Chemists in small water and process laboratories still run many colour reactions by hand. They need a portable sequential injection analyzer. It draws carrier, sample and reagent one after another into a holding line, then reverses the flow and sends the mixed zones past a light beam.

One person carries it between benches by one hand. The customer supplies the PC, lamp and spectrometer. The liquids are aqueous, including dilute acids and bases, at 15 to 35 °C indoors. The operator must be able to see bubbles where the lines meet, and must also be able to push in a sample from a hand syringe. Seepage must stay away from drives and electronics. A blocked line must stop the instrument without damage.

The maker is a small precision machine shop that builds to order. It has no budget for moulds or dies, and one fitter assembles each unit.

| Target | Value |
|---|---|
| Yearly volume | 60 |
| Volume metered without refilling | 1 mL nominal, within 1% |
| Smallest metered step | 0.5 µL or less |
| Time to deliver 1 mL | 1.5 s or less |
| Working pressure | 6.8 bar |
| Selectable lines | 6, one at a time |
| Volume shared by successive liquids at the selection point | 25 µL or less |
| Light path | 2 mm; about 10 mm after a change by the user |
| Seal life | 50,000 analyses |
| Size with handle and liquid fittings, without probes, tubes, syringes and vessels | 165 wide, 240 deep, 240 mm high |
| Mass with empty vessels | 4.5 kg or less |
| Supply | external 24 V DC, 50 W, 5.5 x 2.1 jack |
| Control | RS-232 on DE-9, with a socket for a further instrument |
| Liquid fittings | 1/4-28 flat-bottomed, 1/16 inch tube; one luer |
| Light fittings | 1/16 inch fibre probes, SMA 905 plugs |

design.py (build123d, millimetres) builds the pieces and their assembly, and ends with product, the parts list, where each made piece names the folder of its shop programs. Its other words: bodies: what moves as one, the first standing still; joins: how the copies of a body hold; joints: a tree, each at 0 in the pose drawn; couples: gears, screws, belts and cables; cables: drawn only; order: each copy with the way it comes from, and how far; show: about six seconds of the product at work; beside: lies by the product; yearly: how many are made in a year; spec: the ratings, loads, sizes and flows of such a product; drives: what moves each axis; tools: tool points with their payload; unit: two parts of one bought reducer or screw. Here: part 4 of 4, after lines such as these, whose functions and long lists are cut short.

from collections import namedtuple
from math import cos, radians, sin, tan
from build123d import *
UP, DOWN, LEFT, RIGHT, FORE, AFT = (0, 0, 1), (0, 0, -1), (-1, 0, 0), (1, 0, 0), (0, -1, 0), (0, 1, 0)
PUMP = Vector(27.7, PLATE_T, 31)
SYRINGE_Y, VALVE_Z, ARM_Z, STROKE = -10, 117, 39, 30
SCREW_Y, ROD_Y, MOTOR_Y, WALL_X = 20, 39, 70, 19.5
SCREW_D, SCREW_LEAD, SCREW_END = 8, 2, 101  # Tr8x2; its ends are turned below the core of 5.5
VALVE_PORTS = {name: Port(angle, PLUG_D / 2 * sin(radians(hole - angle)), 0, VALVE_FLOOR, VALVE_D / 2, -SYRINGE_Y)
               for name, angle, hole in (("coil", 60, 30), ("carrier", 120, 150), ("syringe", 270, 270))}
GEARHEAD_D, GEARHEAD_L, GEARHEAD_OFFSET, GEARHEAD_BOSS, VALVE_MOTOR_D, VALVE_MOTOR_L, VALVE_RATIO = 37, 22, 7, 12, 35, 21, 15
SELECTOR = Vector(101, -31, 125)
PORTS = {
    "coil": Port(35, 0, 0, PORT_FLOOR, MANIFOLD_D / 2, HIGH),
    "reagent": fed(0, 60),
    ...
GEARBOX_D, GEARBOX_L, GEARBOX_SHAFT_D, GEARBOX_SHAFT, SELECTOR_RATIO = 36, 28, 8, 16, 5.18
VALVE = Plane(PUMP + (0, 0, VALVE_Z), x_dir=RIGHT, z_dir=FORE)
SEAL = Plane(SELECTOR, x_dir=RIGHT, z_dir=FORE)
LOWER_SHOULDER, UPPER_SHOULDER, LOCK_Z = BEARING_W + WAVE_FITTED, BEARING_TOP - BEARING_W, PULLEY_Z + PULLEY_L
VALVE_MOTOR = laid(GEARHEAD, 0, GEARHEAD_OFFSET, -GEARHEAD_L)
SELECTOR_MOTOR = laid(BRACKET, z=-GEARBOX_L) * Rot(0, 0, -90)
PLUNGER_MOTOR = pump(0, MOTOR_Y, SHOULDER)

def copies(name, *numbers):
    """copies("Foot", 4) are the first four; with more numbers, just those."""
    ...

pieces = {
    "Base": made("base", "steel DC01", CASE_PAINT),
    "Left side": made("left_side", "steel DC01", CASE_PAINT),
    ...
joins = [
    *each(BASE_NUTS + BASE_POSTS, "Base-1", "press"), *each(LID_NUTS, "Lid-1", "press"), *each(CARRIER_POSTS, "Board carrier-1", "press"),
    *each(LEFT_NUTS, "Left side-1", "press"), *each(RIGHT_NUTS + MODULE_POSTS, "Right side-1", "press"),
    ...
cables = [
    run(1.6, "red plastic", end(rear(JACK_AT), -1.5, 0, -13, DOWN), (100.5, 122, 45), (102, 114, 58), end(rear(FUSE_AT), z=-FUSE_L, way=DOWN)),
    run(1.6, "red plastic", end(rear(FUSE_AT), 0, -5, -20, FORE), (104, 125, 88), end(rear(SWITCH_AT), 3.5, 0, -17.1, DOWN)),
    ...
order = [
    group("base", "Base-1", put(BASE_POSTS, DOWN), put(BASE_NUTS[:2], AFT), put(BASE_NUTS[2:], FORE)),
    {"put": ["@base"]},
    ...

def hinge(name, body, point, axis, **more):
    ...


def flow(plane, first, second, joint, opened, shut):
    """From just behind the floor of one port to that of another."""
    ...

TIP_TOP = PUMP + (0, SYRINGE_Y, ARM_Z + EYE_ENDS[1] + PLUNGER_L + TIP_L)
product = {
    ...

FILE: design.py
    "yearly": 60,
    "pieces": pieces,
    "bodies": {
        "case": ["Base-1"],
        "carriage": ["Carriage-1", "Lead nut-1", *copies("Lead nut screw", 4), *copies("Guide bush", 2), "Plunger eye-1", "Plunger rod-1", "Plunger tip-1", *copies("Tip O-ring", 2), "Lock washer-1", "Thumb screw-1"],
        "screw": ["Lead screw-1", *copies("Bearing inner ring", 2), "Pulley spacer-1", "Screw pulley-1", "Pulley set screw-1", "Lock nut-1", "Encoder wheel-1"],
        "plunger rotor": ["Plunger motor rotor-1", "Motor pulley-1", "Pulley set screw-2"],
        "plug": ["Valve plug-1", "Plug cap-1", "Valve coupling-1", "Coupling set screw-1", "Valve gearhead output-1"],
        "valve rotor": ["Valve motor rotor-1"],
        "selector spindle": ["Selector shaft-1", "Selector rotor-1", *copies("Rotor pin", 2), "Cross pin-1", "Thrust washer-1", "Selector coupling-1", "Coupling set screw-2", "Selector gearbox output-1"],
        "selector motor rotor": ["Selector motor rotor-1"],
    },
    "joins": joins,
    "joints": [
        {"name": "plunger", "type": "slide", "on": "case", "moves": "carriage", "at": list(PUMP + (0, ROD_Y, ARM_Z)), "axis": list(UP), "range": [-STROKE / 2, STROKE / 2]},
        hinge("lead screw", "screw", PUMP + (0, SCREW_Y, UPPER_SHOULDER), UP),
        hinge("plunger motor", "plunger rotor", PLUNGER_MOTOR.position, UP),
        hinge("pump valve", "plug", VALVE.origin, FORE),
        hinge("valve motor", "valve rotor", VALVE_MOTOR.position, FORE),
        hinge("selector", "selector spindle", SELECTOR, FORE),
        hinge("selector motor", "selector motor rotor", SELECTOR_MOTOR.position, FORE),
    ],
    "couples": [
        {"follows": "lead screw", "drive": "plunger", "ratio": -360 / SCREW_LEAD, "between": ["Lead screw-1", "Lead nut-1"], "unit": True},
        {"follows": "plunger motor", "drive": "lead screw", "between": ["Motor pulley-1", "Screw pulley-1"], "belt": "Belt-1"},
        {"follows": "valve motor", "drive": "pump valve", "ratio": VALVE_RATIO, "between": ["Valve motor rotor-1", "Valve gearhead output-1"], "unit": True},
        {"follows": "selector motor", "drive": "selector", "ratio": SELECTOR_RATIO, "between": ["Selector motor rotor-1", "Selector gearbox output-1"], "unit": True},
    ],
    # plunger: 0.15 N m running and 0.3 at low speed, through a 2 mm lead at 28%; valve: 25 and 35 mN m, 15:1 at 75%; selector: 0.25 and 0.3 N m, 5.18:1 at 90%
    # With the 1 mL syringe the nut needs 41 N: 23 N for 6.8 bar and 9 N for the tip, times 1.3 for the bushes at a friction of 0.15.
    # The current rises with the speed, from 7/32 when slow and when homing to 14/32 at full speed, so that the nut gives 57 N throughout.
    # On a shut port it stalls at 11 bar (under 15, which both valves hold, at a third of that friction), and the encoder ends the move.
    # After each reversal the controller takes up the nut's backlash before it meters.
    "drives": [
        {"joint": "plunger", "by": ["Plunger motor-1", "Plunger motor rotor-1"], "rated": 130, "peak": 260, "speed": 27},
        {"joint": "pump valve", "by": ["Valve motor-1", "Valve motor rotor-1"], "rated": 0.28, "peak": 0.39, "speed": 480},
        {"joint": "selector", "by": ["Selector motor-1", "Selector motor rotor-1"], "rated": 1.15, "peak": 1.4, "speed": 300},
    ],
    "tools": [{"on": "Plunger tip-1", "at": list(TIP_TOP), "payload_kg": 0.001}],
    "cables": cables,
    "order": order,
    "beside": [*copies("Bottle", 2), *copies("Bottle cap", 2), *copies("Vial", 2), *copies("Vial cap", 2), *copies("Septum", 2)],
    # empty the syringe, draw carrier, then 66 uL each of sample and reagent from their vials into the coil of 380 uL, and push them through the flow cell
    "show": [
        {"move": {"plunger": STROKE / 2}, "seconds": 0.7},
        {"move": {"pump valve": -120}, "seconds": 0.4},
        {"move": {"plunger": -11}, "seconds": 1.3},
        {"move": {"pump valve": 0, "selector": 120}, "seconds": 0.5},
        {"move": {"plunger": -13}, "seconds": 0.4},
        {"move": {"selector": 240}, "seconds": 0.5},
        {"move": {"plunger": -STROKE / 2}, "seconds": 0.4},
        {"move": {"selector": 360}, "seconds": 0.5},
        {"move": {"plunger": STROKE / 2}, "seconds": 1.5},
    ],
    "spec": {
        "grams": 3700,
        "volts": 24,
        "watts": 50,
        "work": [{"drive": "plunger", "by": "motor", "out": "plunger", "travel": STROKE, "newtons": 32, "rated": 57}],
        "loads": [{"on": "Plunger tip-1", "newtons": 32, "way": list(DOWN)}, {"in": "Syringe barrel-1", "bar": 6.8}, {"on": "Handle-1", "newtons": 36, "way": list(UP)}],
        "flows": [
            *[flow(VALVE, VALVE_PORTS["syringe"], VALVE_PORTS[name], "pump valve", angle, -120 - angle) for name, angle in (("coil", 0), ("carrier", -120))],
            *[flow(SEAL, PORTS["coil"], PORTS[name], "selector", angle, angle + 60) for name, angle in (("waste", 0), ("carrier", 60), ("sample", 120), ("luer", 180), ("reagent", 240))],
        ],
    },
}
